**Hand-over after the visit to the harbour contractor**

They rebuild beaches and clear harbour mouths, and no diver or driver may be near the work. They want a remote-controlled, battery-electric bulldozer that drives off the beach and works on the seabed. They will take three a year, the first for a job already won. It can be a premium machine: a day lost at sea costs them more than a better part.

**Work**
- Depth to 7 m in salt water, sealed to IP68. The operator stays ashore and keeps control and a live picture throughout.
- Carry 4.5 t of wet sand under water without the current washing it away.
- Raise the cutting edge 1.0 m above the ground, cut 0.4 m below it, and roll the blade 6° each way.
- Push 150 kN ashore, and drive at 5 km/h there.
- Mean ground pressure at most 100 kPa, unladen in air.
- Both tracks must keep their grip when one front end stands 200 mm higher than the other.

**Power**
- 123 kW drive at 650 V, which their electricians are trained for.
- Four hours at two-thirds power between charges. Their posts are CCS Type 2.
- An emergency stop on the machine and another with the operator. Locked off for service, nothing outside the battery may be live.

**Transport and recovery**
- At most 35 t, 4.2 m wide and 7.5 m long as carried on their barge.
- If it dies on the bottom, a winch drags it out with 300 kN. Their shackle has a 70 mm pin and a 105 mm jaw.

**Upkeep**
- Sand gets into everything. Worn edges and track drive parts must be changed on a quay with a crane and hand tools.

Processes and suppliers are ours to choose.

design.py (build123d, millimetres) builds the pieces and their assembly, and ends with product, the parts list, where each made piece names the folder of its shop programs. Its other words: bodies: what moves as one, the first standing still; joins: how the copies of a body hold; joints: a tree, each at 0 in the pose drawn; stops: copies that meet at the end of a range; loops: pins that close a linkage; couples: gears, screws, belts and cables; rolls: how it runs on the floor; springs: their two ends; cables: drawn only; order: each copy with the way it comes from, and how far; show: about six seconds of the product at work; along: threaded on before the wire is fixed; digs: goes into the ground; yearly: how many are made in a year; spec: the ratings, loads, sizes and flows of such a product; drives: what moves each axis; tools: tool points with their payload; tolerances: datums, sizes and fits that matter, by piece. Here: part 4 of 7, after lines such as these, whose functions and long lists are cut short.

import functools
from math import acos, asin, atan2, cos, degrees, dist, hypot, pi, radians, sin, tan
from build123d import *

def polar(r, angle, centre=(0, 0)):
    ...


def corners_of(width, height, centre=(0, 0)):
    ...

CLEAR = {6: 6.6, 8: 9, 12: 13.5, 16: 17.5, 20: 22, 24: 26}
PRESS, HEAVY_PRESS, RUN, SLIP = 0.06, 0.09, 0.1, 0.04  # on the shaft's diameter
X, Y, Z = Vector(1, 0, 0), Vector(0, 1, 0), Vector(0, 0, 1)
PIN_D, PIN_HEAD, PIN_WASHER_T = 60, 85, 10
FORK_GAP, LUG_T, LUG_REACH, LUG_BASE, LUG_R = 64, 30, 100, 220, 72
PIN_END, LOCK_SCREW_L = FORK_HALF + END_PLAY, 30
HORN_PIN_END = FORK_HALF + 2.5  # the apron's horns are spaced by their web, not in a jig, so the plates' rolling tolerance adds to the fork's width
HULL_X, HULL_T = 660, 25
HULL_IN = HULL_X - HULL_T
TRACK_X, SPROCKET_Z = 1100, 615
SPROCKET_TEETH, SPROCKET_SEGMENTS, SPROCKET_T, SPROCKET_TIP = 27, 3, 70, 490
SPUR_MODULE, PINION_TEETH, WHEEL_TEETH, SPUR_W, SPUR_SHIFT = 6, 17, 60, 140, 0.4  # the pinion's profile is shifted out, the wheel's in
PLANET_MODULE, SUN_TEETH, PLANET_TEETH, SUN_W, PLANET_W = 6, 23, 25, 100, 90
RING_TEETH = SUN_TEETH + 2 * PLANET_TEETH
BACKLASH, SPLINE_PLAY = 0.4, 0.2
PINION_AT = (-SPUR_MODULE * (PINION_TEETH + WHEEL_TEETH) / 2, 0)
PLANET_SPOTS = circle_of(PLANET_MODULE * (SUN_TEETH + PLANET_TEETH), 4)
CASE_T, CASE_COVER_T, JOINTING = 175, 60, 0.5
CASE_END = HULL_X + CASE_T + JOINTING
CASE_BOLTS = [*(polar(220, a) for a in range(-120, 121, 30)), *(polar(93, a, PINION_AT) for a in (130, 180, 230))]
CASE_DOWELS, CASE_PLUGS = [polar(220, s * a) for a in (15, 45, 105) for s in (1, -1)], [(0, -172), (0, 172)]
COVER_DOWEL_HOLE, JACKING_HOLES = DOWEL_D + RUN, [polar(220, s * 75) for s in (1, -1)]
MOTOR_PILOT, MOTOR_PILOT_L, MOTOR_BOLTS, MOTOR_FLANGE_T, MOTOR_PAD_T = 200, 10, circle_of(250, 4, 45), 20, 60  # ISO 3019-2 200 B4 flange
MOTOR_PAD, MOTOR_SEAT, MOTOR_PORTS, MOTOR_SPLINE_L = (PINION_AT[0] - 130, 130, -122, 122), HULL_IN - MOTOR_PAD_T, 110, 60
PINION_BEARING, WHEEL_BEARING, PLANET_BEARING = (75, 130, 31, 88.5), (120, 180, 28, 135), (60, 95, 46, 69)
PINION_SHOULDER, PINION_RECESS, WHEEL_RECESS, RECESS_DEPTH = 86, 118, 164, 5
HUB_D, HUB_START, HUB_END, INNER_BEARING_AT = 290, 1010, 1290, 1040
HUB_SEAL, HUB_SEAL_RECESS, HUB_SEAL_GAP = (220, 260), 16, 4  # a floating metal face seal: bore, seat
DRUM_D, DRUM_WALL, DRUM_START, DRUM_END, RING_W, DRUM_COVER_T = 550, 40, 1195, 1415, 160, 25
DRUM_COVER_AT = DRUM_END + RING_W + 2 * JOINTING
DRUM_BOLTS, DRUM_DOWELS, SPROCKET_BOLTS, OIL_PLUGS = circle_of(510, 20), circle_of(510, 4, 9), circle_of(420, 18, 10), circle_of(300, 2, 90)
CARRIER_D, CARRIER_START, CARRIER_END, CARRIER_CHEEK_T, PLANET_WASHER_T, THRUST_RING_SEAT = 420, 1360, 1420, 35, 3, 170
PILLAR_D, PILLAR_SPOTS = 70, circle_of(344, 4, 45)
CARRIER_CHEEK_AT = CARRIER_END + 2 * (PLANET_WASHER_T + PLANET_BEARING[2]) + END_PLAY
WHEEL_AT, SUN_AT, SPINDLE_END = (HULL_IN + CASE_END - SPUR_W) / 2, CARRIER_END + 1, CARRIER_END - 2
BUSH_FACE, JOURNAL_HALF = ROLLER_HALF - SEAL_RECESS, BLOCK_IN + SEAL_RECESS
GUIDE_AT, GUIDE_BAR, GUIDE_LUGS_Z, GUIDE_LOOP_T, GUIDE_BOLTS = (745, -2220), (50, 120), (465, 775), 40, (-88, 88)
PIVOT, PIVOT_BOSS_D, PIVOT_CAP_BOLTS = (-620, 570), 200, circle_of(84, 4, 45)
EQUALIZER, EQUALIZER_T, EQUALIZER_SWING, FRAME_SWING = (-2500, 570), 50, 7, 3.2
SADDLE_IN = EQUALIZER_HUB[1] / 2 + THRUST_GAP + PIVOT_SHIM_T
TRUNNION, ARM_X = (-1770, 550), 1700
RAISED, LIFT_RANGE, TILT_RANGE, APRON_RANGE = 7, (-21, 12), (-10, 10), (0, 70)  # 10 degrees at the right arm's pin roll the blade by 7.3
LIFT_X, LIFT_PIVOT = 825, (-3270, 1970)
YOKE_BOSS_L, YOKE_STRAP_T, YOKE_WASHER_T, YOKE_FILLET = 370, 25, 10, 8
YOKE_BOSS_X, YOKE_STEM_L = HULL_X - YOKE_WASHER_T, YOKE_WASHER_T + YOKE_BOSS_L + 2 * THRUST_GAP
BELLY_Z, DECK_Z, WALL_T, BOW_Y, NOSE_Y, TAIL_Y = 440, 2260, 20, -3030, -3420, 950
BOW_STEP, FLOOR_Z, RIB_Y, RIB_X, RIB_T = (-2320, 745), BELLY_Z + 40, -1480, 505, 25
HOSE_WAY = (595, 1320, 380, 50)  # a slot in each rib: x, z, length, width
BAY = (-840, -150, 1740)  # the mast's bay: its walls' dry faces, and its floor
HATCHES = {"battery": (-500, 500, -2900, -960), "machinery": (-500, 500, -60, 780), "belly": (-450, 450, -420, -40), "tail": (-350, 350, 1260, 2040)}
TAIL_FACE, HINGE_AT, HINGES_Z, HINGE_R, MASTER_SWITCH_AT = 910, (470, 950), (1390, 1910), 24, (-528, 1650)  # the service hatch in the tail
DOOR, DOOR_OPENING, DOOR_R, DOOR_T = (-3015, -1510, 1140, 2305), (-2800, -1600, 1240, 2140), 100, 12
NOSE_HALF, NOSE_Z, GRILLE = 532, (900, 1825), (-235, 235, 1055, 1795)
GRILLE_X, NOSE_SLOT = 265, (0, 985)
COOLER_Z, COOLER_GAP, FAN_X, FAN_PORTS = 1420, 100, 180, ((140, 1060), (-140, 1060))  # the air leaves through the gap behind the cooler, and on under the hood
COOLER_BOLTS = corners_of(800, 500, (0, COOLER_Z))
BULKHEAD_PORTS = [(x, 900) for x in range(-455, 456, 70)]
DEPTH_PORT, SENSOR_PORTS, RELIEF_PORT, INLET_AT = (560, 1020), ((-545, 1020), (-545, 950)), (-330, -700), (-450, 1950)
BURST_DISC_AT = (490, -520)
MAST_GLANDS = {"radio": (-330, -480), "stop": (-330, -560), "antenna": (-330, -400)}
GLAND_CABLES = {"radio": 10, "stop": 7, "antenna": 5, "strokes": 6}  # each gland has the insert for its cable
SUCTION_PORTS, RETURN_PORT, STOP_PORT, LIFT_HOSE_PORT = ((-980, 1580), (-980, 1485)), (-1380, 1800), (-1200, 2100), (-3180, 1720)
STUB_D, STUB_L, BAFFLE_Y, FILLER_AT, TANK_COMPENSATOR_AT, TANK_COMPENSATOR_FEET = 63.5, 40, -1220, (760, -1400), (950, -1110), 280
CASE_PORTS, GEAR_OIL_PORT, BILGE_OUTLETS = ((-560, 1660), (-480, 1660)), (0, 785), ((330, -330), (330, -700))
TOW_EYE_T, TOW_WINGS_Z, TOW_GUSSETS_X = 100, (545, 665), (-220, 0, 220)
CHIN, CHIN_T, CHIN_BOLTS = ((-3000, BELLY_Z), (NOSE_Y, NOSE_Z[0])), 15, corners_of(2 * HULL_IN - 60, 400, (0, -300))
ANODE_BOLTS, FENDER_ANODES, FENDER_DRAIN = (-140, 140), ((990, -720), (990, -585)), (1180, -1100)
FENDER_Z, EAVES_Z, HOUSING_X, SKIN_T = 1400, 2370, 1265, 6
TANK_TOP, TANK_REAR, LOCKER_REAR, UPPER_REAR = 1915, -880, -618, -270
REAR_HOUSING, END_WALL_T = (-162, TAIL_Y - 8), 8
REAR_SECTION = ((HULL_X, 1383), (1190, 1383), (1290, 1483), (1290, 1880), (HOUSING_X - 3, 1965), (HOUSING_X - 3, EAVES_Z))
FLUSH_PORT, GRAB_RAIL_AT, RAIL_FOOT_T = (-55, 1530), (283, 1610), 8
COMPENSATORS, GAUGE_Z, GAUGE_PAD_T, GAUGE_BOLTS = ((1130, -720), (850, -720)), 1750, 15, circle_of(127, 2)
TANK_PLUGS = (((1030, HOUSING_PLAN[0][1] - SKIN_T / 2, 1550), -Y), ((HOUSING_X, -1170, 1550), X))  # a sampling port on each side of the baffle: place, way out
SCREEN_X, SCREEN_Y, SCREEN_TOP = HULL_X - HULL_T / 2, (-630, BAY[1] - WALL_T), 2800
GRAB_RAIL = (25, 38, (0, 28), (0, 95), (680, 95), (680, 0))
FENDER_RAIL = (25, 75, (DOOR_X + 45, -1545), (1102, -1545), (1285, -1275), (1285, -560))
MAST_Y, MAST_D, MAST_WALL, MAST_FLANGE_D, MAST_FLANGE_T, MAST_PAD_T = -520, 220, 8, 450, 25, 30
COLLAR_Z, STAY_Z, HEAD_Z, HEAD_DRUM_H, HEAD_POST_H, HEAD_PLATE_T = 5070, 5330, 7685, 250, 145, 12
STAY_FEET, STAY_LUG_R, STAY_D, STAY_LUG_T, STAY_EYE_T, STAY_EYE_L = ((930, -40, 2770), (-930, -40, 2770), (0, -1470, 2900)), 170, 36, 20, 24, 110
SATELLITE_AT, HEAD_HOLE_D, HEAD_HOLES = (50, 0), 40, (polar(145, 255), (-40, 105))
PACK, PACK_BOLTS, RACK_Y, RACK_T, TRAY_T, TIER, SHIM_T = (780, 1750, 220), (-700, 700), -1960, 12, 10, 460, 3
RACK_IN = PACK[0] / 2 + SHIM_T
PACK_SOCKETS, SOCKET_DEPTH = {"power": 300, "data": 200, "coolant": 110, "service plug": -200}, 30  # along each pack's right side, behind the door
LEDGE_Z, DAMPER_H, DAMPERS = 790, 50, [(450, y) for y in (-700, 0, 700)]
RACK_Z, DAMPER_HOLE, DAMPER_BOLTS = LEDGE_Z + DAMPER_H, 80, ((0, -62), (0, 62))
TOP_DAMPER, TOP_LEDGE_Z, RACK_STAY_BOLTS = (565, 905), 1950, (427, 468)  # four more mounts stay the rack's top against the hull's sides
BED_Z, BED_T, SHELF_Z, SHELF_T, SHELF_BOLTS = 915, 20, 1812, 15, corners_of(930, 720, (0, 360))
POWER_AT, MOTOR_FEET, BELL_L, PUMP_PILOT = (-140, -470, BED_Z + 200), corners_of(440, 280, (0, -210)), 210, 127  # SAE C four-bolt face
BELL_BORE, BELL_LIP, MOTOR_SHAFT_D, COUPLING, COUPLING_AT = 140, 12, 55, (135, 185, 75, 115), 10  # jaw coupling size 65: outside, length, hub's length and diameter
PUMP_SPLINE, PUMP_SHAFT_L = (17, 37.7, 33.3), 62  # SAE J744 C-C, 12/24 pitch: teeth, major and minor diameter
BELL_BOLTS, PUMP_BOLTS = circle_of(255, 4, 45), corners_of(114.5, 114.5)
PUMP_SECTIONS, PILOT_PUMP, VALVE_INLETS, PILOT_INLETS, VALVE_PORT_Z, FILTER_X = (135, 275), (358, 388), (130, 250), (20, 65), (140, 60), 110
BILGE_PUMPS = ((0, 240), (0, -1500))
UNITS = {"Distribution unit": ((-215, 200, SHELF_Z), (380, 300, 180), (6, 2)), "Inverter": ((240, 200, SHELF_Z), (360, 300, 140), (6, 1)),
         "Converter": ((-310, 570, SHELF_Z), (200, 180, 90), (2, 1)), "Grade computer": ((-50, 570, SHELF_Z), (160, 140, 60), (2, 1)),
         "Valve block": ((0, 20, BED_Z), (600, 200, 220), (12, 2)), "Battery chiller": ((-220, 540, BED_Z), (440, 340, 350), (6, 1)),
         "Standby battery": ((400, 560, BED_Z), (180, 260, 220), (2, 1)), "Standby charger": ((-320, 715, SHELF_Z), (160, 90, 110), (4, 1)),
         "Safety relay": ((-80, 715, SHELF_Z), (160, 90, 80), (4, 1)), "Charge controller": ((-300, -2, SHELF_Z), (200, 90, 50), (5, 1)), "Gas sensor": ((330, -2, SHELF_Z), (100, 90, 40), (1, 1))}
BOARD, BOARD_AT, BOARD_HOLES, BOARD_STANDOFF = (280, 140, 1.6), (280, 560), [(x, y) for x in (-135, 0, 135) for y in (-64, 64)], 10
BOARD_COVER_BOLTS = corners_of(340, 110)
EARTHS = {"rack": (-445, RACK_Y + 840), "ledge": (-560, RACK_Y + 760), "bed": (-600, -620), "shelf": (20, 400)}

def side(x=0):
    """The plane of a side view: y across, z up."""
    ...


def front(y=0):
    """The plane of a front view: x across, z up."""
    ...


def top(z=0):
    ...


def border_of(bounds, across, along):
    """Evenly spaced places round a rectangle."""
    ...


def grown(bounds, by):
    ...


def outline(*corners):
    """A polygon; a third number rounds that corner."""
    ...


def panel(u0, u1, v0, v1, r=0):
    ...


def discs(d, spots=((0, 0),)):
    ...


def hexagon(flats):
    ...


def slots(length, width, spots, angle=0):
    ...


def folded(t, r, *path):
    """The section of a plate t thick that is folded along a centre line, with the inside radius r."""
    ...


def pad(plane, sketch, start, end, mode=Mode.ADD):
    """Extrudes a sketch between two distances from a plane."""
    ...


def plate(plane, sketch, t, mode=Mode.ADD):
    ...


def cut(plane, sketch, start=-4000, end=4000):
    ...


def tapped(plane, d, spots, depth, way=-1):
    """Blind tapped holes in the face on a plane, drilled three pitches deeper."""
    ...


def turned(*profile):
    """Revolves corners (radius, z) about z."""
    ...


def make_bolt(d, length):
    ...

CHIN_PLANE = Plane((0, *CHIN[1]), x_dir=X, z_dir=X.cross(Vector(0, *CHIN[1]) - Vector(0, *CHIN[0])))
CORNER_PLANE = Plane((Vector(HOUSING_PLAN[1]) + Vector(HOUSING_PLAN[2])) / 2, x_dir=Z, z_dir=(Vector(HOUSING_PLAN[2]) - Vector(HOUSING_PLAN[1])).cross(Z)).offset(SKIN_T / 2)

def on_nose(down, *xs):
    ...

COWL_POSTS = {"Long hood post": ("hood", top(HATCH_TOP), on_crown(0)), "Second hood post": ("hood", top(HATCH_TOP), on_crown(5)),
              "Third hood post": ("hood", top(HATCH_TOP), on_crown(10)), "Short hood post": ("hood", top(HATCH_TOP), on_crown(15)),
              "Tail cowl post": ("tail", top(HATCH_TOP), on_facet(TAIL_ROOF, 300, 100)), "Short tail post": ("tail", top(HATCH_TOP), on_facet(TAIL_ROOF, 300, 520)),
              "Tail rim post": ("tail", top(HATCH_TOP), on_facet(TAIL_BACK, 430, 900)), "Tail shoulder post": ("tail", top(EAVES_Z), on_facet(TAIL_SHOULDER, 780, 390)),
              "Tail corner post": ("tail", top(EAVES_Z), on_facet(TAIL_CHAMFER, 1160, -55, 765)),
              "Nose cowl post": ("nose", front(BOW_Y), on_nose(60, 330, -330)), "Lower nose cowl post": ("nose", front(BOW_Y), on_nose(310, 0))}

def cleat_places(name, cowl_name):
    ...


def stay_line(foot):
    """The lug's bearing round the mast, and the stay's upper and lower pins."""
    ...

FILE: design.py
def make_satellite_antenna():
    with BuildPart() as antenna:
        turned((0, -12), (6, -12), (6, 0), (15, 0), (15, 60), (62, 70), (62, 90), (30, 110, 40), (0, 110))
    return antenna.part


def make_aerial():
    with BuildPart() as aerial:
        turned((0, -12), (6, -12), (6, 0), (16, 0), (16, 40), (11, 46), (11, 130, 8), (0, 130))
    return aerial.part


def make_radio():
    """Hangs under the head's disc, beside the mast; x points away from the mast."""
    with BuildPart() as radio:
        pad(top(), panel(115, 225, -75, 75, 10), -8, 0)
        pad(top(), panel(115, 185, -75, 75, 10), -150, -8)
        pad(top(), discs(26, [(150, y) for y in (-45, 0, 45)]), -340, -150)  # lightning arresters and plugs
        cut(top(), discs(CLEAR[12], [polar(205, a) for a in (-15, 15)]))
    return radio.part


# ---------------------------------------------------------------- battery, power unit and electrics


def damper_seats(*spots):
    cut(top(), discs(DAMPER_HOLE, spots))
    cut(top(), discs(12, [(x + u, y + v) for x, y in spots for u, v in DAMPER_BOLTS]))


def make_rack_ledge():
    with BuildPart() as ledge:
        plate(top(), panel(380, HULL_IN, RACK_Y - 800, RACK_Y + 800), HULL_T)
        damper_seats(*((x, RACK_Y + y) for x, y in DAMPERS))
        cut(top(), discs(8, [(-EARTHS["ledge"][0], EARTHS["ledge"][1])]))
    return ledge.part


def make_top_ledge():
    with BuildPart() as ledge:
        plate(top(), outline((500, -85, 30), (HULL_IN, -85), (HULL_IN, 85), (500, 85, 30)), HULL_T)
        damper_seats((TOP_DAMPER[0], 0))
    return ledge.part


def make_rack_lug():
    """Stands on the rack's side and beyond its end."""
    wall, reach = RACK_IN + RACK_T, TOP_DAMPER[1] + 27
    with BuildPart() as lug:
        plate(top(), outline((wall, 740), (wall + 20, 740), (490, 840), (490, reach, 10), (wall, reach, 10)), WALL_T)
        cut(top(), discs(16, [(x, TOP_DAMPER[1]) for x in RACK_STAY_BOLTS]))
    return lug.part


def make_rack_stay():
    """From a lug on the rack to a mount on the hull; a 3 g jolt puts 14 kN on it."""
    with BuildPart() as stay:
        plate(top(), panel(RACK_STAY_BOLTS[0] - 27, TOP_DAMPER[0] + 40, -25, 25, 10), WALL_T)
        cut(top(), discs(CLEAR[16], [(x, 0) for x in RACK_STAY_BOLTS]))
        cut(top(), discs(CLEAR[20], [(TOP_DAMPER[0], 0)]))
    return stay.part


def make_rack_damper():
    """A cone mount: its core runs through the rubber to a rebound washer under the cup, so it stays captive, and it bottoms at 5 mm each way."""
    cup = DAMPER_HOLE / 2 - 0.5
    with BuildPart() as damper:
        turned((0, -26), (34, -26), (34, -21), (22, -21), (22, -16), (32, -16), (cup, -8), (cup, 0), (46, 0), (46, 10), (34, DAMPER_H - 6), (45, DAMPER_H - 6), (45, DAMPER_H), (0, DAMPER_H))
        pad(top(), slots(164, 104, [(0, 0)], 90), 0, 8)
        cut(top(), discs(CLEAR[12], DAMPER_BOLTS))
        cut(top(DAMPER_H), discs(20), -35, 0)
    return damper.part


PACK_LEVELS = [RACK_T + tier * TIER + k * PACK[2] for tier in range(3) for k in range(2)]


def rack_floor(half, t):
    pad(top(), panel(-half, half, -PACK[1] / 2, PACK[1] / 2), 0, t)
    for y in (-560, 0, 560):
        cut(top(), panel(-270, 270, y - 210, y + 210, 50))


def make_rack_base():
    with BuildPart() as base:
        rack_floor(490, RACK_T)
        cut(top(), discs(CLEAR[20], [(s * x, y) for x, y in DAMPERS for s in (1, -1)]))
        cut(Plane((0, -RACK_Y, 0)), discs(8, [EARTHS["rack"]]))
    return base.part


def make_rack_tray():
    with BuildPart() as tray:
        rack_floor(RACK_IN, TRAY_T)
    return tray.part


def make_rack_side():
    with BuildPart() as frame:
        plate(side(), panel(-PACK[1] / 2, PACK[1] / 2, RACK_T, 3 * TIER - 10), RACK_T)
        for tier in range(3):
            for y in (-320, 320):
                cut(side(), panel(y - 270, y + 270, tier * TIER + 90, tier * TIER + 380, 50))
        cut(side(), discs(CLEAR[16], [(y, z + PACK[2] / 2) for y in PACK_BOLTS for z in PACK_LEVELS]))
    return frame.part


def make_pack_shim():
    """Takes up the play that the packs need to slide in."""
    with BuildPart() as shim:
        plate(side(), panel(-30, 30, 0, 2 * PACK[2] - 40, 8), SHIM_T)
        cut(side(), discs(CLEAR[20], [(0, k * PACK[2]) for k in (0.5, 1.5)]))
    return shim.part


def make_battery_pack():
    wide, long, high = PACK
    with BuildPart() as pack:
        pad(top(), panel(-wide / 2, wide / 2, -long / 2, long / 2, 25), 0, high)
        cut(side(-wide / 2), discs(44, [(y, high / 2) for y in PACK_SOCKETS.values()]), 0, SOCKET_DEPTH)
        for s in (1, -1):
            cut(side(s * wide / 2), discs(16, [(y, high / 2) for y in PACK_BOLTS]), 0, -s * 30)
    return pack.part


def unit_feet(name):
    place, (long, wide, _), _ = UNITS[name]
    return corners_of(long + 34, wide - 40, place)


def unit_sockets(name):
    _, (long, wide, _), (across, rows) = UNITS[name]
    return [((i + 0.5) * long / across - long / 2, (j + 0.5) * wide / 2 - wide / 2) for j in range(rows) for i in range(across)]


def cased_unit(name):
    place, (long, wide, high), _ = UNITS[name]
    with BuildPart() as unit:
        pad(top(), panel(-long / 2, long / 2, -wide / 2, wide / 2, 12), 0, high)
        chamfer(unit.edges().group_by(Axis.Z)[-1], 4)
        pad(top(), panel(-long / 2 - 32, long / 2 + 32, -wide / 2, wide / 2, 12), 0, 10)
        pad(top(high), discs(36, unit_sockets(name)), 0, 25)
        cut(top(), discs(CLEAR[12], [(x - place[0], y - place[1]) for x, y in unit_feet(name)]))
    return unit.part


def make_distribution_unit():
    return cased_unit("Distribution unit")


def make_inverter():
    return cased_unit("Inverter")


def make_converter():
    return cased_unit("Converter")


def make_grade_computer():
    return cased_unit("Grade computer")


def make_valve_block():
    (long, wide, high), (main, pilot) = UNITS["Valve block"][1], VALVE_PORT_Z
    with BuildPart() as block:
        add(cased_unit("Valve block"))
        pad(front(-wide / 2), discs(46, [(x, main) for x in VALVE_INLETS]), 0, 15)
        pad(front(-wide / 2), discs(28, [(x, pilot) for x in PILOT_INLETS]), 0, 15)
        plate(side(), discs(36, [(0, main)]), long + 30)  # the fans' ports
        pad(front(wide / 2), discs(130, [(FILTER_X, high / 2)]), -340, 0)  # the return filter's bowl, which unscrews toward the tail hatch
        pad(Plane((FILTER_X, wide / 2, high / 2), z_dir=Y), hexagon(36), 340, 360)
    return block.part


def make_battery_chiller():
    return cased_unit("Battery chiller")


def make_standby_battery():
    return cased_unit("Standby battery")


def make_standby_charger():
    return cased_unit("Standby charger")


def make_safety_relay():
    return cased_unit("Safety relay")


def make_charge_controller():
    return cased_unit("Charge controller")


def make_gas_sensor():
    return cased_unit("Gas sensor")


POWER_PLANE = Plane(POWER_AT, x_dir=Y, z_dir=X)
POWER_FEET = [(POWER_AT[0] + along, POWER_AT[1] + across) for across, along in MOTOR_FEET]


def make_machinery_bed():
    with BuildPart() as bed:
        pad(top(BED_Z), panel(-HULL_IN, HULL_IN, -780, 735), -BED_T, 0)
        cut(top(), discs(12, [spot for name, (place, *_) in UNITS.items() if place[2] == BED_Z for spot in unit_feet(name)]))
        cut(top(), discs(16, POWER_FEET))
        cut(top(), discs(8, [EARTHS["bed"]]))
        cut(top(), panel(-480, 480, 120, 365, 10))  # for the bilge pump and the travel motors' hoses
    return bed.part


def make_shelf_bracket():
    with BuildPart() as bracket:
        plate(top(), outline((435, -35, 15), (HULL_IN, -60), (HULL_IN, 60), (435, 35, 15)), WALL_T)
        cut(top(), discs(12, [(abs(SHELF_BOLTS[0][0]), 0)]))
    return bracket.part


def make_electronics_shelf():
    with BuildPart() as shelf:
        pad(top(SHELF_Z), panel(*grown(HATCHES["machinery"], -10), 30), -SHELF_T, 0)
        cut(top(), discs(12, [spot for name, (place, *_) in UNITS.items() if place[2] == SHELF_Z for spot in unit_feet(name)]))
        cut(top(), discs(CLEAR[12], SHELF_BOLTS))
        cut(top(), discs(8, [EARTHS["shelf"]]))
        cut(Plane((*BOARD_AT, 0)), discs(3, BOARD_HOLES))
        cut(Plane((*BOARD_AT, 0)), discs(8, BOARD_COVER_BOLTS))
    return shelf.part


def make_electric_motor():
    """Its face is on z = 0, its feet toward -y."""
    drop = BED_Z - POWER_AT[2]
    with BuildPart() as motor:
        turned((0, -420), (150, -420), (185, -385), (185, -20), (165, 0), (BELL_BORE / 2 - SLIP, 0), (BELL_BORE / 2 - SLIP, 5), (30.1, 5), (30.1, -300), (0, -300))
        pad(front(), panel(-250, 250, -390, -30, 15), -drop - 20, -drop)
        pad(front(), panel(-110, 110, -330, -130, 15), -250, -150)  # terminal box
        cut(front(), discs(CLEAR[16], MOTOR_FEET), -drop - 20, -drop)
        cut(top(), discs(12, BELL_BOLTS), -25, 0)
    return motor.part


def make_electric_motor_shaft():
    r, hub = MOTOR_SHAFT_D / 2, COUPLING[2]
    with BuildPart() as shaft:
        pad(top(), discs(60), -299.5, COUPLING_AT)
        pad(top(COUPLING_AT), discs(MOTOR_SHAFT_D + PRESS), 0, hub)
        pad(side(), slots(70, 16, [(0, COUPLING_AT + hub / 2)], 90), r - 6, r + 4)  # DIN 6885 key 16 x 10
    return shaft.part


def pump_spline(play):
    teeth, major, minor = PUMP_SPLINE
    step = 360 / teeth
    return outline(*(polar((d + play) / 2, step * (k + part)) for k in range(teeth) for d, part in ((minor, -0.42), (major, -0.1), (major, 0.1), (minor, 0.42))))


def make_pump_shaft():
    """The spline's flanks see 26 MPa at the motor's 534 N m."""
    with BuildPart() as shaft:
        pad(top(), pump_spline(0), -PUMP_SHAFT_L, -BELL_LIP)
        pad(top(), discs(40), -BELL_LIP, 20.5)
        pad(top(), discs(50), 20.5, 299.5)
    return shaft.part


def make_bell_housing():
    bore, pilot = BELL_BORE / 2, PUMP_PILOT / 2
    with BuildPart() as bell:
        turned((bore + 1, 0), (142, 0), (142, 15), (100, 15), (100, BELL_L - 2), (98, BELL_L), (pilot + 1, BELL_L), (pilot, BELL_L - 1), (pilot, BELL_L - BELL_LIP), (bore, BELL_L - BELL_LIP), (bore, 1))
        cut(top(), discs(CLEAR[12], BELL_BOLTS))
        tapped(top(BELL_L), 12, PUMP_BOLTS, 25)
    return bell.part


def make_coupling():
    """One hub is keyed and shrunk on the motor's shaft, the other splined for the pump's."""
    outside, long, hub, hub_d = COUPLING
    face = top(COUPLING_AT)
    with BuildPart() as coupling:
        pad(face, discs(hub_d), 0, long)
        pad(face, discs(outside), 47, long - 47)
        cut(face, discs(MOTOR_SHAFT_D), 0, hub + 5)
        cut(face, panel(0, MOTOR_SHAFT_D / 2 + 4.3, -8, 8), 0, hub + 5)
        cut(face, pump_spline(SPLINE_PLAY), long - hub, long)
    return coupling.part


def make_pump_stack():
    with BuildPart() as pump:
        turned((0, -10), (PUMP_PILOT / 2 - SLIP, -10), (PUMP_PILOT / 2 - SLIP, 0), (60, 0), (60, 405), (0, 405))
        pad(top(), panel(-75, 75, -75, 75, 15), 0, 15)
        for z in PUMP_SECTIONS:
            plate(top(z), outline((0, -125, 30), (95, 0, 30), (0, 125, 30), (-95, 0, 30)), 130)
            pad(side(), discs(46, [(0, z)]), 0, 100)
            pad(front(), discs(84, [(0, z)]), -135, 0)
        cut(top(), discs(CLEAR[12], PUMP_BOLTS), 0, 15)
        pad(side(), discs(28, [(0, z) for z in PILOT_PUMP]), 0, 75)  # pilot oil and load signal
        cut(top(), discs(40.2), -10, 20)
        cut(top(), discs(50.2), 20, 300)
    return pump.part


def make_bilge_pad():
    with BuildPart() as base:
        pad(top(), panel(-85, 85, -85, 85, 15), 0, WALL_T)
        cut(top(), discs(12, corners_of(120, 120)))
    return base.part


def footed_can(d, high, feet):
    with BuildPart() as can:
        pad(top(), panel(*grown((-feet / 2, feet / 2, -feet / 2, feet / 2), 18), 15), 0, 10)
        turned((0, 10), (d / 2, 10), (d / 2, high, d / 6), (16, high), (16, high + 25), (0, high + 25))
        cut(top(), discs(CLEAR[12], corners_of(feet, feet)))
    return can.part


def make_bilge_pump():
    return footed_can(120, 170, 120)


def make_compensator():
    return footed_can(200, 400, 180)


def make_tank_compensator():
    """The tank is bled and runs full, with no air to foam; this takes the rods' 13 L and the oil's growth, and holds it 35 kPa above the sea."""
    with BuildPart() as can:
        add(footed_can(340, 380, TANK_COMPENSATOR_FEET))
        cut(top(), discs(50), 0, 40)
    return can.part


def make_oil_cooler():
    with BuildPart() as cooler:
        pad(top(), panel(-425, 425, -280, 280, 15) - panel(-295, 295, -260, 260), 0, 10)
        for x in (-330, 330):
            pad(top(), panel(x - 35, x + 35, -270, 270, 10), 10, 130)
        plate(side(), discs(32, [(y, z) for y in range(-225, 226, 50) for z in (45, 95)]), 600)
        for x in range(-276, 277, 24):
            plate(side(x), panel(-255, 255, 15, 115), 1)
        for x in (-FAN_X, FAN_X):  # oil-driven fans, for work ashore
            fan = Plane((x, 0, 105))
            pad(fan, discs(340) - discs(324), 0, 90)
            pad(fan, discs(90), 0, 120)
            for angle in (0, 60, 120):
                pad(fan, slots(330, 60, [(0, 0)], angle), 50, 60)
        cut(top(), discs(CLEAR[12], corners_of(800, 500)))
    return cooler.part


def wall_fitting(inside, outside):
    with BuildPart() as fitting:
        pad(top(), discs(24), -inside, 0)
        pad(top(), hexagon(36), 0, 14)
        pad(top(), discs(28), 14, outside)
    return fitting.part


def make_bulkhead_fitting():
    with BuildPart() as fitting:
        add(wall_fitting(45, 40))
        cut(top(), discs(16))
    return fitting.part


def make_case_fitting():
    with BuildPart() as fitting:
        add(wall_fitting(14, 40))
        cut(top(), discs(16))
    return fitting.part


def make_bilge_outlet():
    return make_bulkhead_fitting()


def make_cable_penetrator(cable):
    with BuildPart() as gland:
        add(wall_fitting(30, 45))
        cut(top(), discs(cable))
    return gland.part


def make_depth_sensor():
    return wall_fitting(20, 90)


def make_relief_valve():
    return wall_fitting(20, 50)


def grommet(length, width, t):
    """Lines a round or oblong hole in a plate t thick."""
    hole = lambda more: slots(length + 2 * more, width + 2 * more, [(0, 0)]) if length > width else discs(width + 2 * more)
    with BuildPart() as ring:
        pad(top(), hole(0), 0, t)
        for z in (-3, t):
            pad(top(z), hole(3), 0, 3)
        cut(top(), hole(-5))
    return ring.part


def make_hose_grommet():
    return grommet(90, 90, HULL_T)


def make_nose_grommet():
    return grommet(360, 70, 12)


def make_rib_grommet():
    return grommet(*HOSE_WAY[2:], RIB_T)


def make_head_grommet():
    return grommet(HEAD_HOLE_D, HEAD_HOLE_D, HEAD_PLATE_T)


def make_level_gauge():
    with BuildPart() as gauge:
        pad(top(), slots(170, 42, [(0, 0)]), 0, 15)
        cut(top(), discs(CLEAR[12], GAUGE_BOLTS))
    return gauge.part


def make_gauge_bolt():
    with BuildPart() as bolt:
        add(make_bolt(12, 28))
        cut(top(), discs(5), -28, -4)
        cut(side(), discs(4, [(0, -8)]))
    return bolt.part


def make_charge_inlet():
    with BuildPart() as inlet:
        pad(top(), panel(-85, 85, -85, 85, 20), 0, 10)
        turned((0, -50), (39.5, -50), (39.5, 0), (72, 0), (72, 70, 12), (0, 70))
        cut(top(), discs(CLEAR[12], corners_of(130, 130)))
    return inlet.part


def make_master_switch():
    """Its handle takes a padlock."""
    with BuildPart() as switch:
        pad(top(), panel(-85, 85, -85, 85, 20), 0, 10)
        turned((0, -50), (39.5, -50), (39.5, 0), (48, 0), (48, 22, 5), (0, 22))
        pad(top(), slots(90, 20, [(0, 0)], 90), 22, 48)
        cut(side(), discs(9, [(30, 36)]))
        cut(top(), discs(CLEAR[12], corners_of(130, 130)))
    return switch.part


def make_burst_disc():
    """A scored foil on a grid that bears the sea. It opens upward into the mast's bay, and then passes 800 L of gas a second."""
    with BuildPart() as disc:
        pad(top(), panel(-85, 85, -85, 85, 20), 0, 10)
        pad(top(), discs(120), 10, 35)
        cut(top(), discs(80), 0, 12)
        cut(top(), discs(80), 14, 35)
        cut(top(), discs(CLEAR[12], corners_of(130, 130)))
    return disc.part


def make_stop_button():
    with BuildPart() as button:
        turned((0, -55), (11, -55), (11, 0), (20, 0), (20, 14), (30, 18), (30, 36, 12), (0, 36))
    return button.part


def make_stop_button_nut():
    with BuildPart() as nut:
        pad(top(), hexagon(30), 0, 8)
        cut(top(), discs(22))
    return nut.part


def make_driver_board():
    with BuildPart() as board:
        pad(top(), panel(-BOARD[0] / 2, BOARD[0] / 2, -BOARD[1] / 2, BOARD[1] / 2), 0, BOARD[2])
        cut(top(), discs(3.2, BOARD_HOLES))
    return board.part


def make_board_standoff():
    with BuildPart() as standoff:
        pad(top(), hexagon(5.5), 0, BOARD_STANDOFF)
        pad(top(), discs(3), -6, 0)
        cut(top(BOARD_STANDOFF), discs(3), -7, 0)
    return standoff.part


def make_board_screw():
    with BuildPart() as screw:
        turned((0, -6), (1.5, -6), (1.5, 0), (2.8, 0), (2.8, 2.4, 1.3), (0, 2.4))
    return screw.part


def make_board_cover():
    with BuildPart() as cover:
        plate(front(), folded(2, 3, (-188, 1), (-150, 1), (-150, 70), (150, 70), (150, 1), (188, 1)), 150)
        cut(top(), discs(CLEAR[8], BOARD_COVER_BOLTS))
    return cover.part


# ---------------------------------------------------------------- where each copy stands, what holds it, and when it is put

PLACES, BODIES, JOINS, JOINTS, LOOPS, COUPLES, STOPS, SPRINGS = {}, {"hull": []}, [], [], [], [], [], []
SIDES = {1: "left", -1: "right"}
CARRIED = Pos(0, *TRUNNION) * Rot(-RAISED, 0, 0) * Pos(0, -TRUNNION[0], -TRUNNION[1])
FLIP = Rot(0, 180, 0)


def facing(point, way, across=None):
    """A place with its z along way."""
    way = Vector(way)
    return Location(Plane(point, x_dir=across or (Y if abs(way.X) > 0.999 * way.length else X), z_dir=way))


INLET_PLACE, GAUGE_PLACE = facing((INLET_AT[0], BAY[1] - WALL_T, INLET_AT[1]), -Y), Location(CORNER_PLANE) * Pos(GAUGE_Z, 0)
SWITCH_PLACE, BURST_PLACE = facing((MASTER_SWITCH_AT[0], TAIL_FACE, MASTER_SWITCH_AT[1]), Y), Pos(*BURST_DISC_AT, BAY[2])


def sided(s, z=0):
    """For a level plate drawn for the left side: it is turned over for the right."""
    return Pos(0, 0, z) * (Location() if s > 0 else FLIP)


def hatch_place(hatch):
    """The foot of a hatch's frame, with z out of the hull."""
    return {"belly": Pos(0, 0, BELLY_Z) * FLIP, "tail": facing((0, TAIL_FACE, 0), Y, -X)}.get(hatch, Pos(0, 0, DECK_Z))


def door_place(s):
    """The foot of a door's frame; the right one is turned about the opening's middle."""
    return Pos(0, (s < 0) * sum(DOOR_OPENING[:2]), 0) * Rot(0, 0, 90 - 90 * s) * Location(side(HULL_X))

class Stage:
    """A sub-assembly: the frame that its pieces are placed in, their body, and the steps that build it."""

    def __init__(self, name, at=Location(), body="hull"):
        self.name, self.at, self.body, self.steps = name, at, body, []

    def way(self, way):
        return [round(v, 6) for v in ((self.at * Pos(way)).position - self.at.position).normalized()]

    def move(self, names, way, travel):
        """way: where it comes from; a list of moves from its place outward; or a word for what is laid in place."""
        if isinstance(way, list):
            self.steps.append({"put": names, "path": [[v * leg.length for v in self.way(leg)] for leg in way]})
        elif isinstance(way, str):
            self.steps.append({"put": names, "in_place": way})
        else:
            self.steps.append({"put": names, "from": self.way(way), "travel": travel})

    def put(self, piece, at=Location(), way=Z, travel=600, body=None, **joins):
        names = []
        for place in at if isinstance(at, list) else [at]:
            PLACES.setdefault(piece, []).append(self.at * place)
            names.append(f"{piece}-{len(PLACES[piece])}")
        BODIES.setdefault(body or self.body, []).extend(names)
        for kind, others in joins.items():
            JOINS.extend([name, other, kind] for name in names for other in ([others] if isinstance(others, str) else others))
        self.move(names, way, travel)
        return names if isinstance(at, list) else names[0]

    def unit(self, case, shaft, at, body):
        """A bought machine, whose shaft belongs to another body."""
        fixed = self.put(case, at)
        self.steps.pop()
        moving = self.put(shaft, at, body=body)
        self.steps[-1]["put"].append(fixed)
        return moving

    def bolts(self, d, length, seat, spots=((0, 0),), body=None, path=None):
        """Bolts whose heads bear on the x-y plane of seat."""
        return self.put(f"Bolt M{d}x{length}", [seat * Pos(*spot) for spot in spots], path or seat.z_axis.direction, length + 5, body)

    def fit(self, stage, way=Z, travel=600):
        self.steps.append({"group": stage.name, "steps": stage.steps})
        self.move(["@" + stage.name], way, travel)

    def pin(self, point, way, body=None, path=None):
        """A pin through a fork, its head toward way."""
        way, (piece, end) = Vector(way), ("Horn pin", HORN_PIN_END) if body == "apron" else ("Link pin", PIN_END)
        self.put(piece, facing(point, way), way, 140, body)
        self.retain(facing(Vector(point) - way * end, -way), body, path)

    def lock(self, point, way):
        """A set screw that comes from way and bears on the link pin at point."""
        self.put("Lock screw", facing(point, way, way.cross(Z)) * Pos(0, 0, (PIN_D - RUN) / 2 + LOCK_SCREW_L), way, 60)

    def retain(self, seat, body=None, path=None):
        self.put("End washer", seat, seat.z_axis.direction, 15, body)
        self.bolts(16, 35, seat * Pos(0, 0, PIN_WASHER_T), body=body, path=path)

    def ball(self, point, eye, pin_body, kind="Link", body=None, way=X):
        """A spherical bearing, pressed into an eye."""
        at = facing(point, way)
        race = self.put(f"{kind} race", at, way, 80, body, press=eye)
        self.steps.pop()
        self.put(f"{kind} ball", at, way, 80, pin_body)
        self.steps[-1]["put"].append(race)

    def bush(self, piece, seal, at, housing, path=None):
        """A greased bush, with a seal over its flange."""
        way = path or at.z_axis.direction
        self.put(seal, at, way, 30, press=self.put(piece, at, way, 150, press=housing))

    def nipple(self, at, body=None, path=None):
        self.put("Grease nipple", at, path or at.z_axis.direction, 30, body)

    def posts(self, name, way=Z, **joins):
        self.put(name, [Location(seat) for seat in COWL_POSTS[name][2]], way, **joins)


def joint(name, kind, on, moves, at, axis, **more):
    JOINTS.append({"name": name, "type": kind, "on": on, "moves": moves, "at": list(Vector(at)), "axis": list(Vector(axis).normalized()), **more})


def held_still(*names):
    """Axes that their cylinders or the ground hold while another is run."""
    return dict.fromkeys(names, 0)


def carried(x, spot, frame=Location()):
    """A point of the blade or of an arm, in the pose that they are carried in."""
    return (CARRIED * frame * Pos(x, *spot)).position


def weld_hull(dozer):
    """The sealed hull with its fenders and housings: MAG fillet welds, continuous where they keep water out."""
    right = dozer.put("Right hull side", Pos(-HULL_X + HULL_T / 2, 0, 0))
    belly = dozer.put("Belly plate", way=X, weld=right)
    bow = dozer.put("Bow plate", way=X, weld=[right, belly])
    tail = dozer.put("Tail plate", way=X, weld=[right, belly])
    bay = dozer.put("Bay plate", way=X, weld=right)
    saddles = dozer.put("Equalizer saddle", [Pos(0, EQUALIZER[0] - s * (SADDLE_IN + LUG_T / 2), 0) for s in SIDES], -Z, weld=[right, bow])
    dozer.put("Tow gusset", [Pos(x, 0, 0) for x in TOW_GUSSETS_X], Z - Y, weld=[belly, tail])
    bed = dozer.put("Machinery bed", way=X, weld=[right, tail])
    left = dozer.put("Left hull side", Pos(HULL_X - HULL_T / 2, 0, 0), X, weld=[belly, bow, tail, bay, bed, *saddles])
    walls = {1: left, -1: right}
    for s, wall in walls.items():
        dozer.put("Motor pad", facing((0, 0, SPROCKET_Z), s * X), [-100 * s * X, -1000 * Y, 2000 * Z], weld=wall)
    dozer.put("Bilge pad", [Pos(*spot, FLOOR_Z) for spot in BILGE_PUMPS], weld=belly)
    dozer.put("Tank stub", [facing((HULL_IN, *spot), X) for spot in SUCTION_PORTS], X, 150, weld=left)
    dozer.put("Return stub", facing((HULL_IN, *RETURN_PORT), X), -X, 150, weld=left)
    dozer.put("Pivot tube", facing((0, *PIVOT), X), X, 2000, weld=[left, right])
    bosses = {}
    for s, wall in walls.items():
        ledge = dozer.put("Rack ledge", sided(s, LEDGE_Z - HULL_T / 2), -s * X, 200, weld=wall)
        dozer.put("Hull rib", Pos(0, RIB_Y, 0) * Rot(0, 0, 90 - 90 * s), travel=1500, weld=[wall, ledge])
        dozer.put("Top ledge", [Pos(0, RACK_Y + k * TOP_DAMPER[1], 0) * sided(s, TOP_LEDGE_Z - HULL_T / 2) for k in SIDES], -s * X, 200, weld=wall)
        dozer.put("Chin cleat", Location(CHIN_PLANE) * Pos(s * (HULL_IN - 30), 0), CHIN_PLANE.z_dir, weld=wall)
        dozer.put("Shelf bracket", [Pos(0, y, 0) * sided(s, SHELF_Z - SHELF_T - WALL_T / 2) for y in sorted({y for _, y in SHELF_BOLTS})], -s * X, 200, weld=wall)
        dozer.put("Pivot boss", facing((0, *PIVOT), s * X), s * X, weld=wall)
        dozer.put("Guide lug", [Pos(s * GUIDE_AT[0], GUIDE_AT[1]) * sided(s, z) for z in GUIDE_LUGS_Z], s * X, weld=wall)
        bosses[s] = dozer.put("Yoke boss", facing((s * YOKE_BOSS_X, *LIFT_PIVOT), s * X), s * X, weld=wall)
    for s in SIDES:
        dozer.put("Yoke strap", Pos(0, *LIFT_PIVOT) * Pos(0, 0, s * (PIVOT_BOSS_D + YOKE_STRAP_T) / 2), -Y, weld=list(bosses.values()))
        drive = facing((0, 0, SPROCKET_Z), s * X)
        dozer.put("Gear case", drive * Pos(0, 0, HULL_X), s * X, weld=walls[s])
    for hatch, name, end in (("Battery", "Fore deck", bow), ("Machinery", "Aft deck", tail)):
        dozer.put(f"{hatch} hatch frame", hatch_place(hatch.lower()), weld=dozer.put(name, weld=[left, right, bay, end]))
    dozer.put("Belly hatch frame", hatch_place("belly"), -Z, weld=belly)
    dozer.put("Tail hatch frame", hatch_place("tail"), Y, weld=tail)
    dozer.put("Hinge lug", [Pos(0, 0, z) for z in HINGES_Z], Y, weld=tail)
    dozer.put("Cooler rail", [Pos(x, 0, 0) for x in sorted({x for x, _ in COOLER_BOLTS})], -Y, weld=bow)
    for name in ("Nose cowl post", "Lower nose cowl post"):
        dozer.posts(name, on_nose(0, 0)[0].z_dir, weld=bow)
    posts = [dozer.put("Nose post", Pos(s * (HULL_IN + NOSE_HALF) / 2, 0, 0), Z - Y, weld=wall) for s, wall in walls.items()]
    dozer.put("Nose plate", way=-Y, weld=posts)
    eye = dozer.put("Tow eye", way=Y, weld=tail)
    dozer.put("Tow wing", [sided(s, z) for s in SIDES for z in TOW_WINGS_Z], Y, weld=[tail, eye])
    dozer.put("Mast pad", Pos(0, MAST_Y, BAY[2]), weld=bay)
    dozer.put("Inlet pad", [INLET_PLACE, BURST_PLACE], weld=bay)
    dozer.put("Inlet pad", SWITCH_PLACE, Y, weld=tail)
    fenders = {}
    for s, wall in walls.items():
        hand = SIDES[s].capitalize()
        dozer.put("Door frame", door_place(s), s * X, weld=wall)
        brackets = dozer.put("Fender bracket", [Pos(s * HULL_X, y, FENDER_Z - WALL_T) * Rot(0, 0, 90 - 90 * s) for y in (-1440, -520)], s * X, weld=wall)
        fenders[s] = dozer.put(f"{hand} fender", sided(s, FENDER_Z - WALL_T / 2), s * X, weld=[wall, *brackets])
        housing = dozer.put(f"{hand} rear housing", way=s * X, weld=wall)
        ends = dozer.put("Housing end", [Pos(0, y, 0) * Rot(0, 0, 90 - 90 * s) for y in (REAR_HOUSING[0] - END_WALL_T / 2, REAR_HOUSING[1] + END_WALL_T / 2)], s * X, weld=[wall, housing])
        dozer.put("Belt strip", Pos(s * (HOUSING_X + 15), 0, 0), s * X, weld=housing)
        bearing, _, foot = stay_line(STAY_FEET[s < 0])
        span = REAR_HOUSING[1] - STAY_FEET[0][1] - 80
        fore, middle, aft = (dozer.put("Stay bracket", Pos(s * (HOUSING_X - SKIN_T + HULL_X) / 2, k * span / 2, 0), weld=[housing, *end]) for k, end in enumerate((ends[:1], [], ends[1:])))
        dozer.put("Rear stay lug", facing(foot, polar(1, bearing + 90), Z), weld=fore)
        dozer.put("Eaves cleat", cleat_places("Eaves cleat", "tail")[s < 0], weld=fore)
        for name, grounds in (("Tail shoulder post", [middle]), ("Tail corner post", [fore, aft])):
            for seat, ground in zip((seat for seat in COWL_POSTS[name][2] if s * seat.origin.X > 0), grounds):
                dozer.put(name, Location(seat), weld=ground)
    grab = facing((-HOUSING_X, *GRAB_RAIL_AT), -Y, Z)
    feet = dozer.put("Rail foot", [facing((grab * Pos(end)).position, -X) for end in (GRAB_RAIL[2], GRAB_RAIL[-1])], -X, weld=housing)
    dozer.put("Grab rail", grab, -X, weld=feet)
    dozer.put("Tank baffle", way=X, weld=[left, fenders[1]])
    tank = dozer.put("Tank wall", way=X, weld=[left, fenders[1]])
    dozer.put("Gauge pad", GAUGE_PLACE, X, weld=tank)
    for place, way in TANK_PLUGS:
        dozer.put("Plug boss", facing(place, way), way, 50, weld=tank)
    lid = dozer.put("Tank lid", way=X, weld=[left, tank])
    dozer.put("Compensator pad", Pos(*TANK_COMPENSATOR_AT, TANK_TOP + 12), weld=lid)
    upper = dozer.put("Upper housing", way=X, weld=[left, lid])
    locker = dozer.put("Locker wall", way=-X, weld=[right, fenders[-1]])
    roofs = dozer.put("Upper housing lid", weld=upper), dozer.put("Locker lid", sided(-1, EAVES_Z - SKIN_T / 2), weld=locker)
    dozer.put("Bay cover", weld=roofs[0])
    dozer.put("Bay screen", Pos(SCREEN_X, 0, 0), weld=left)
    for name in ("Eaves cleat", "Rear hood cleat"):
        for place, roof in zip(cleat_places(name, "hood"), roofs):
            dozer.put(name, place, weld=roof)
    step = dozer.put("Bay step", way=-X, weld=[right, fenders[-1], locker])
    dozer.put("Step tread", [Pos(0, 0, z) for z in (1525, 1700)], -X, weld=step)
    for s, shelf in fenders.items():
        dozer.put("Fender rail", sided(s, FENDER_Z + FENDER_RAIL[0] / 2), s * X - Y, weld=shelf)
    for s, boss in bosses.items():
        dozer.put("Pivot shaft", facing((0, *PIVOT), s * X), s * X, 450, press="Pivot tube-1")
        dozer.bush("Pivot bush", "Pivot seal", facing((s * YOKE_BOSS_X, *LIFT_PIVOT), s * X, Z - Y), boss)
        dozer.bush("Pivot bush", "Pivot seal", facing((s * (YOKE_BOSS_X - YOKE_BOSS_L), *LIFT_PIVOT), -s * X, Z - Y), boss, [-120 * s * X, -400 * Y])


def fit_hull(dozer):
    """What goes through the hull's walls or is bolted to them."""
    dozer.put("Bulkhead fitting", [facing((x, BOW_Y, z), -Y) for x, z in (*BULKHEAD_PORTS, *FAN_PORTS)], -Y, 60)
    dozer.put("Bulkhead fitting", [facing((HULL_X, *spot), X) for spot in CASE_PORTS], X, 60)
    dozer.put("Bilge outlet", [Pos(*spot, BAY[2]) for spot in BILGE_OUTLETS], travel=60)
    for s in SIDES:
        dozer.put("Case fitting", facing((s * HULL_IN, *GEAR_OIL_PORT), -s * X), [-300 * s * X, 240 * Y])
        dozer.put("Oil plug", facing((s * (REAR_SECTION[2][0] + SKIN_T / 2), *FLUSH_PORT), s * X), s * X, 30)
    dozer.put("Depth sensor", facing((DEPTH_PORT[0], BOW_Y + WALL_T, DEPTH_PORT[1]), Y), [200 * Y, -300 * X])
    gland = lambda cable: f"Cable penetrator {GLAND_CABLES[cable]} mm"
    dozer.put(gland("strokes"), [facing((x, BOW_Y, z), -Y) for x, z in SENSOR_PORTS], -Y, 50)
    for cable, spot in MAST_GLANDS.items():
        dozer.put(gland(cable), Pos(*spot, BAY[2]), travel=50)
    dozer.put(gland("stop"), facing((-HULL_X, *STOP_PORT), -X), [-50 * X, 200 * Y, -700 * X])
    dozer.put("Return hose end", facing((HULL_IN, *RETURN_PORT), X), [-300 * X, 700 * Z])
    dozer.put("Oil plug", Pos(*FILLER_AT, TANK_TOP + 12), travel=30)
    for place, way in TANK_PLUGS:
        dozer.put("Oil plug", facing(place, way) * Pos(0, 0, WALL_T), way, 30)
    dozer.put("Oil plug", facing((*FENDER_DRAIN, FENDER_Z - WALL_T), -Z), -Z, 30)
    dozer.put("Relief valve", Pos(*RELIEF_PORT, BAY[2]), travel=50)
    dozer.put("Nose grommet", facing((NOSE_SLOT[0], NOSE_Y, NOSE_SLOT[1]), Y), -Y, 50, snap="Nose plate-1")
    for k, (s, hand) in enumerate(SIDES.items(), 1):
        dozer.put("Hose grommet", facing((s * HULL_IN, *LIFT_HOSE_PORT), s * X), s * X, 50, snap=f"{hand.capitalize()} hull side-1")
        dozer.put("Rib grommet", facing((s * HOSE_WAY[0], RIB_Y - RIB_T / 2, HOSE_WAY[1]), Y, Z), [-100 * Y, -300 * s * X, 1200 * Z], snap=f"Hull rib-{k}")
    cooler, inlet, gauge = facing((0, BOW_Y - COOLER_GAP, COOLER_Z), -Y), INLET_PLACE * Pos(0, 0, WALL_T), GAUGE_PLACE * Pos(0, 0, GAUGE_PAD_T)
    for piece, at, spots, way in (("Oil cooler", cooler, corners_of(800, 500), [-20 * Y, -1300 * Z]), ("Charge inlet", inlet, corners_of(130, 130), -Y)):
        dozer.put(piece, at, way, 100)
        dozer.bolts(12, 25, at * Pos(0, 0, 10), spots, path=[-100 * Y])
    for piece, at in (("Master switch", SWITCH_PLACE), ("Burst disc", BURST_PLACE)):
        dozer.put(piece, at * Pos(0, 0, WALL_T), at.z_axis.direction, 100)
        dozer.bolts(12, 25, at * Pos(0, 0, WALL_T + 10), corners_of(130, 130))
    dozer.put("Level gauge", gauge, X, 100)
    dozer.put("Gauge bolt", [gauge * Pos(*spot, 15) for spot in GAUGE_BOLTS], CORNER_PLANE.z_dir, 50)
    for spot in reversed(COMPENSATORS):
        dozer.put("Compensator", Pos(*spot, FENDER_Z), [35 * Z, 700 * X])
        dozer.bolts(12, 25, Pos(*spot, FENDER_Z + 10), corners_of(180, 180), path=[460 * Z])
    on_tank = Pos(*TANK_COMPENSATOR_AT, TANK_TOP + 12 + WALL_T)
    dozer.put("Tank compensator", on_tank)
    dozer.bolts(12, 25, on_tank * Pos(0, 0, 10), corners_of(TANK_COMPENSATOR_FEET, TANK_COMPENSATOR_FEET))
    dozer.put("Chin guard", way=CHIN_PLANE.z_dir)
    dozer.bolts(16, 35, Location(CHIN_PLANE), CHIN_BOLTS)
    for at in [Location(CHIN_PLANE) * Pos(x, -300) for x in (-300, 300)] + [facing((s * x, y, FENDER_Z - WALL_T), -Z) for s in SIDES for x, y in FENDER_ANODES]:
        way = [55 * at.z_axis.direction, at.position.X * X]
        dozer.put("Anode", at, way)
        dozer.bolts(12, 25, at * Pos(0, 0, 10), [(x, 0) for x in ANODE_BOLTS], path=way)
    for s in SIDES:
        at = facing((s * GRILLE_X, NOSE_Y, 0), -Y)
        dozer.put("Grille", at, -Y, 50)
        dozer.bolts(8, 16, at * Pos(0, 0, 4), border_of(grown(GRILLE, -18), 1, 2))


def drive_frame(s):
    return facing((0, 0, SPROCKET_Z), s * X)


def build_spur_stage(drive, s):
    """Pinion and wheel, each between a bearing in the motor pad and one in the cover; gives their couple."""
    hand, number = SIDES[s], 1 + (s < 0)
    sun, rotor, seat = f"{hand} sun", f"{hand} travel motor", f"Motor pad-{number}"
    inboard, outboard, beside = Pos(0, 0, HULL_IN) * FLIP, Pos(0, 0, CASE_END), Pos(*PINION_AT)
    drive.put("Thrust button", inboard * Pos(0, 0, WHEEL_BEARING[2] + RECESS_DEPTH), travel=250, press=seat)
    drive.put("Wheel outer ring", inboard, travel=250, press=seat)
    drive.put("Pinion outer ring", beside * inboard, travel=250, press=seat)
    small = Stage(f"{hand} pinion", drive.at * beside, rotor)
    pinion = small.put("Pinion", Rot(0, 0, 180))
    small.put("Pinion inner ring", inboard, -Z, 150, press=pinion)
    drive.fit(small)
    large = Stage(f"{hand} spur wheel", drive.at, sun)
    hub = large.put("Wheel hub")
    wheel = large.put("Spur wheel", Pos(0, 0, WHEEL_AT), travel=200)
    for at in (inboard, outboard):
        large.put("Wheel spacer", at * FLIP, at.z_axis.direction, 100)
        large.put("Wheel inner ring", at, at.z_axis.direction, 100, press=hub)
    drive.fit(large)
    drive.put("Pinion inner ring", beside * outboard, travel=100, body=rotor, press=pinion)
    drive.put("Dowel", [Pos(*spot, CASE_END) for spot in CASE_DOWELS], travel=50, press=f"Gear case-{number}")
    drive.put("Case gasket", Pos(0, 0, CASE_END - JOINTING))

    axle = Stage(f"{hand} spindle", drive.at)
    cover = axle.put("Case cover")
    spindle = axle.put("Spindle", weld=cover)
    axle.put("Oil plug", [Pos(*spot, CASE_END + CASE_COVER_T) for spot in CASE_PLUGS], travel=30)
    holder = axle.put("Seal carrier", press=spindle)
    axle.put("Hub seal", Pos(0, 0, HUB_START - HUB_SEAL_GAP - HUB_SEAL_RECESS), press=holder)
    axle.put("Wheel outer ring", outboard, -Z, 60, press=cover)
    axle.put("Pinion outer ring", beside * outboard, -Z, 60, press=cover)
    drive.fit(axle)
    drive.bolts(24, 90, Pos(0, 0, CASE_END + CASE_COVER_T), CASE_BOLTS)
    drive.bolts(16, 30, Pos(0, 0, CASE_END + CASE_COVER_T), JACKING_HOLES)

    motor, motor_at, down = Stage(rotor, drive.at), Pos(*PINION_AT, MOTOR_SEAT), -450 * s * Y
    unit = [motor.put("Travel motor case", motor_at), motor.put("Travel motor shaft", motor_at * Rot(0, 0, 180), body=rotor)]
    drive.move(unit, [-160 * Z, down], 0)
    for k in SIDES:
        drive.bolts(20, 45, motor_at * Pos(0, 0, -MOTOR_FLANGE_T) * FLIP, [spot for spot in MOTOR_BOLTS if k * spot[0] < 0], path=[-170 * Z, 60 * k * X, down])

    joint(sun, "hinge", "hull", sun, (s * (WHEEL_AT + SPUR_W / 2), 0, SPROCKET_Z), X)
    joint(rotor, "hinge", "hull", rotor, (drive.at * motor_at).position, X)
    return {"follows": rotor, "drive": sun, "ratio": -WHEEL_TEETH / PINION_TEETH, "between": [pinion, wheel]}


def build_carrier(drive, hand):
    """Built on the bench, and slid onto the spindle whole; gives the planets' bodies and gears."""
    cage, planets = Stage(f"{hand} carrier", drive.at), []
    pillars = cage.put("Carrier pillar", [Pos(*spot) for spot in PILLAR_SPOTS], weld=cage.put("Planet carrier"))
    cheek = cage.put("Carrier cheek", Pos(0, 0, CARRIER_CHEEK_AT), weld=pillars)
    cage.put("Thrust ring", Pos(0, 0, CARRIER_CHEEK_AT + CARRIER_CHEEK_T), travel=60, press=cheek)
    for k, spot in enumerate(PLANET_SPOTS):
        name, middle = f"{hand} planet {k + 1}", Pos(*spot, CARRIER_END + PLANET_WASHER_T + PLANET_BEARING[2])
        planet = Stage(name, drive.at * middle, name)
        gear = planet.put("Planet gear", Pos(0, 0, -PLANET_W / 2) * Rot(0, 0, 90 * k * (1 + SUN_TEETH / PLANET_TEETH)))
        ends = [sided(-e, e * PLANET_BEARING[2]) for e in SIDES]
        for at in ends:
            outer = planet.put("Planet outer ring", at, press=gear)
            planet.steps.pop()
            planet.put("Planet inner ring", at, -at.z_axis.direction, 60, "hull")
            planet.steps[-1]["put"].append(outer)
        cage.fit(planet, Vector(spot), 250)
        cage.put("Planet washer", [middle * at * FLIP for at in ends], Vector(spot), 250)
        cage.put("Planet post", Pos(*spot), travel=250)
        cage.retain(Pos(*spot, CARRIER_START) * FLIP)
        joint(name, "hinge", "hull", name, planet.at.position, X)
        planets.append((name, gear))
    drive.fit(cage)
    return planets


def build_final_drive(dozer, s):
    hand, frame = SIDES[s], drive_frame(s)
    sprocket, sun = f"{hand} sprocket", f"{hand} sun"
    drive = Stage(f"{hand} drive", frame)
    spur_pair = build_spur_stage(drive, s)

    drum = Stage(f"{hand} hub", frame, sprocket)
    hub = drum.put("Hub")
    shell = drum.put("Drum", weld=drum.put("Hub flange", weld=hub))
    drum.put("Dowel", [Pos(*spot, DRUM_END) for spot in DRUM_DOWELS], travel=50, press=shell)
    for at, way in ((Pos(0, 0, INNER_BEARING_AT), -Z), (Pos(0, 0, HUB_END) * FLIP, Z)):
        drum.put("Hub bearing cup", at, way, 300, press=hub)
        drum.put("Hub bearing cone", at, way, 300, "hull")
    drum.put("Hub seal", Pos(0, 0, HUB_START + HUB_SEAL_RECESS) * FLIP, -Z, 60, press=hub)
    drive.fit(drum)
    drive.put("Spindle nut", Pos(0, 0, HUB_END), travel=200)
    drive.put("Carrier spacer")

    planets = build_carrier(drive, hand)
    sun_shaft = drive.put("Sun shaft", travel=1050, body=sun)
    drive.put("Drum gasket", Pos(0, 0, DRUM_END), body=sprocket)
    ring = drive.put("Ring gear", Pos(0, 0, DRUM_END + JOINTING), body=sprocket)
    drive.put("Drum gasket", Pos(0, 0, DRUM_COVER_AT - JOINTING), body=sprocket)
    cover = Stage(f"{hand} drum cover", frame * Pos(0, 0, DRUM_COVER_AT), sprocket)
    cover.put("Thrust button", way=-Z, travel=30, press=cover.put("Drum cover"))
    drive.fit(cover)
    lid = Pos(0, 0, DRUM_COVER_AT + DRUM_COVER_T)
    drive.bolts(16, 220, lid, DRUM_BOLTS, sprocket)
    drive.put("Oil plug", [lid * Pos(*spot) for spot in OIL_PLUGS], travel=30, body=sprocket)
    dozer.steps += drive.steps

    joint(sprocket, "hinge", "hull", sprocket, (s * TRACK_X, 0, SPROCKET_Z), X)
    COUPLES.extend({"follows": name, "drive": sprocket, "ratio": RING_TEETH / PLANET_TEETH, "between": [gear, ring]} for name, gear in planets)
    COUPLES.append({"follows": sun, "drive": planets[0][0], "ratio": -PLANET_TEETH / SUN_TEETH, "between": [sun_shaft, planets[0][1]]})
    COUPLES.append(spur_pair)


def fit_sprocket(dozer, s):
    """Each segment goes on from behind; the hub is turned to bring the first to the front."""
    wheel, span = Stage("sprocket", drive_frame(s), f"{SIDES[s]} sprocket"), 360 / SPROCKET_SEGMENTS
    wheel.put("Sprocket", Pos(0, 0, TRACK_X) * Rot(0, 0, span), X, 1200)
    wheel.steps[-1]["turn"] = {"at": [0, 0, SPROCKET_Z], "axis": [1, 0, 0], "angle": 180}
    for start in (0, -span):
        wheel.put("Sprocket", Pos(0, 0, TRACK_X) * Rot(0, 0, start), [Vector(polar(100, start + span / 2)), 1200 * X])
    for k in SIDES:
        wheel.bolts(24, 100, Pos(0, 0, TRACK_X - SPROCKET_T / 2) * FLIP, [spot for spot in SPROCKET_BOLTS if k * spot[1] > 0], path=[-110 * Z, 150 * k * Y, 1500 * X])
    dozer.steps += wheel.steps


def sprocket_segments(hand):
    return [copy for copy in BODIES[f"{hand} sprocket"] if copy.startswith("Sprocket")]


def bushed(stage, shell, kind, centre):
    for s in SIDES:
        end = facing(Vector(centre) + s * BUSH_FACE * X, s * X)
        stage.put(f"{kind} bush", end, s * X, 120, press=shell)
        stage.put(f"{kind} seal", end, s * X, 30, press=shell)


def seal_half(stage, holder, kind, centre, s):
    """The standing half of a floating seal."""
    stage.put(f"{kind} seal", facing(Vector(centre) + s * JOURNAL_HALF * X, -s * X), -s * X, 30, press=holder)
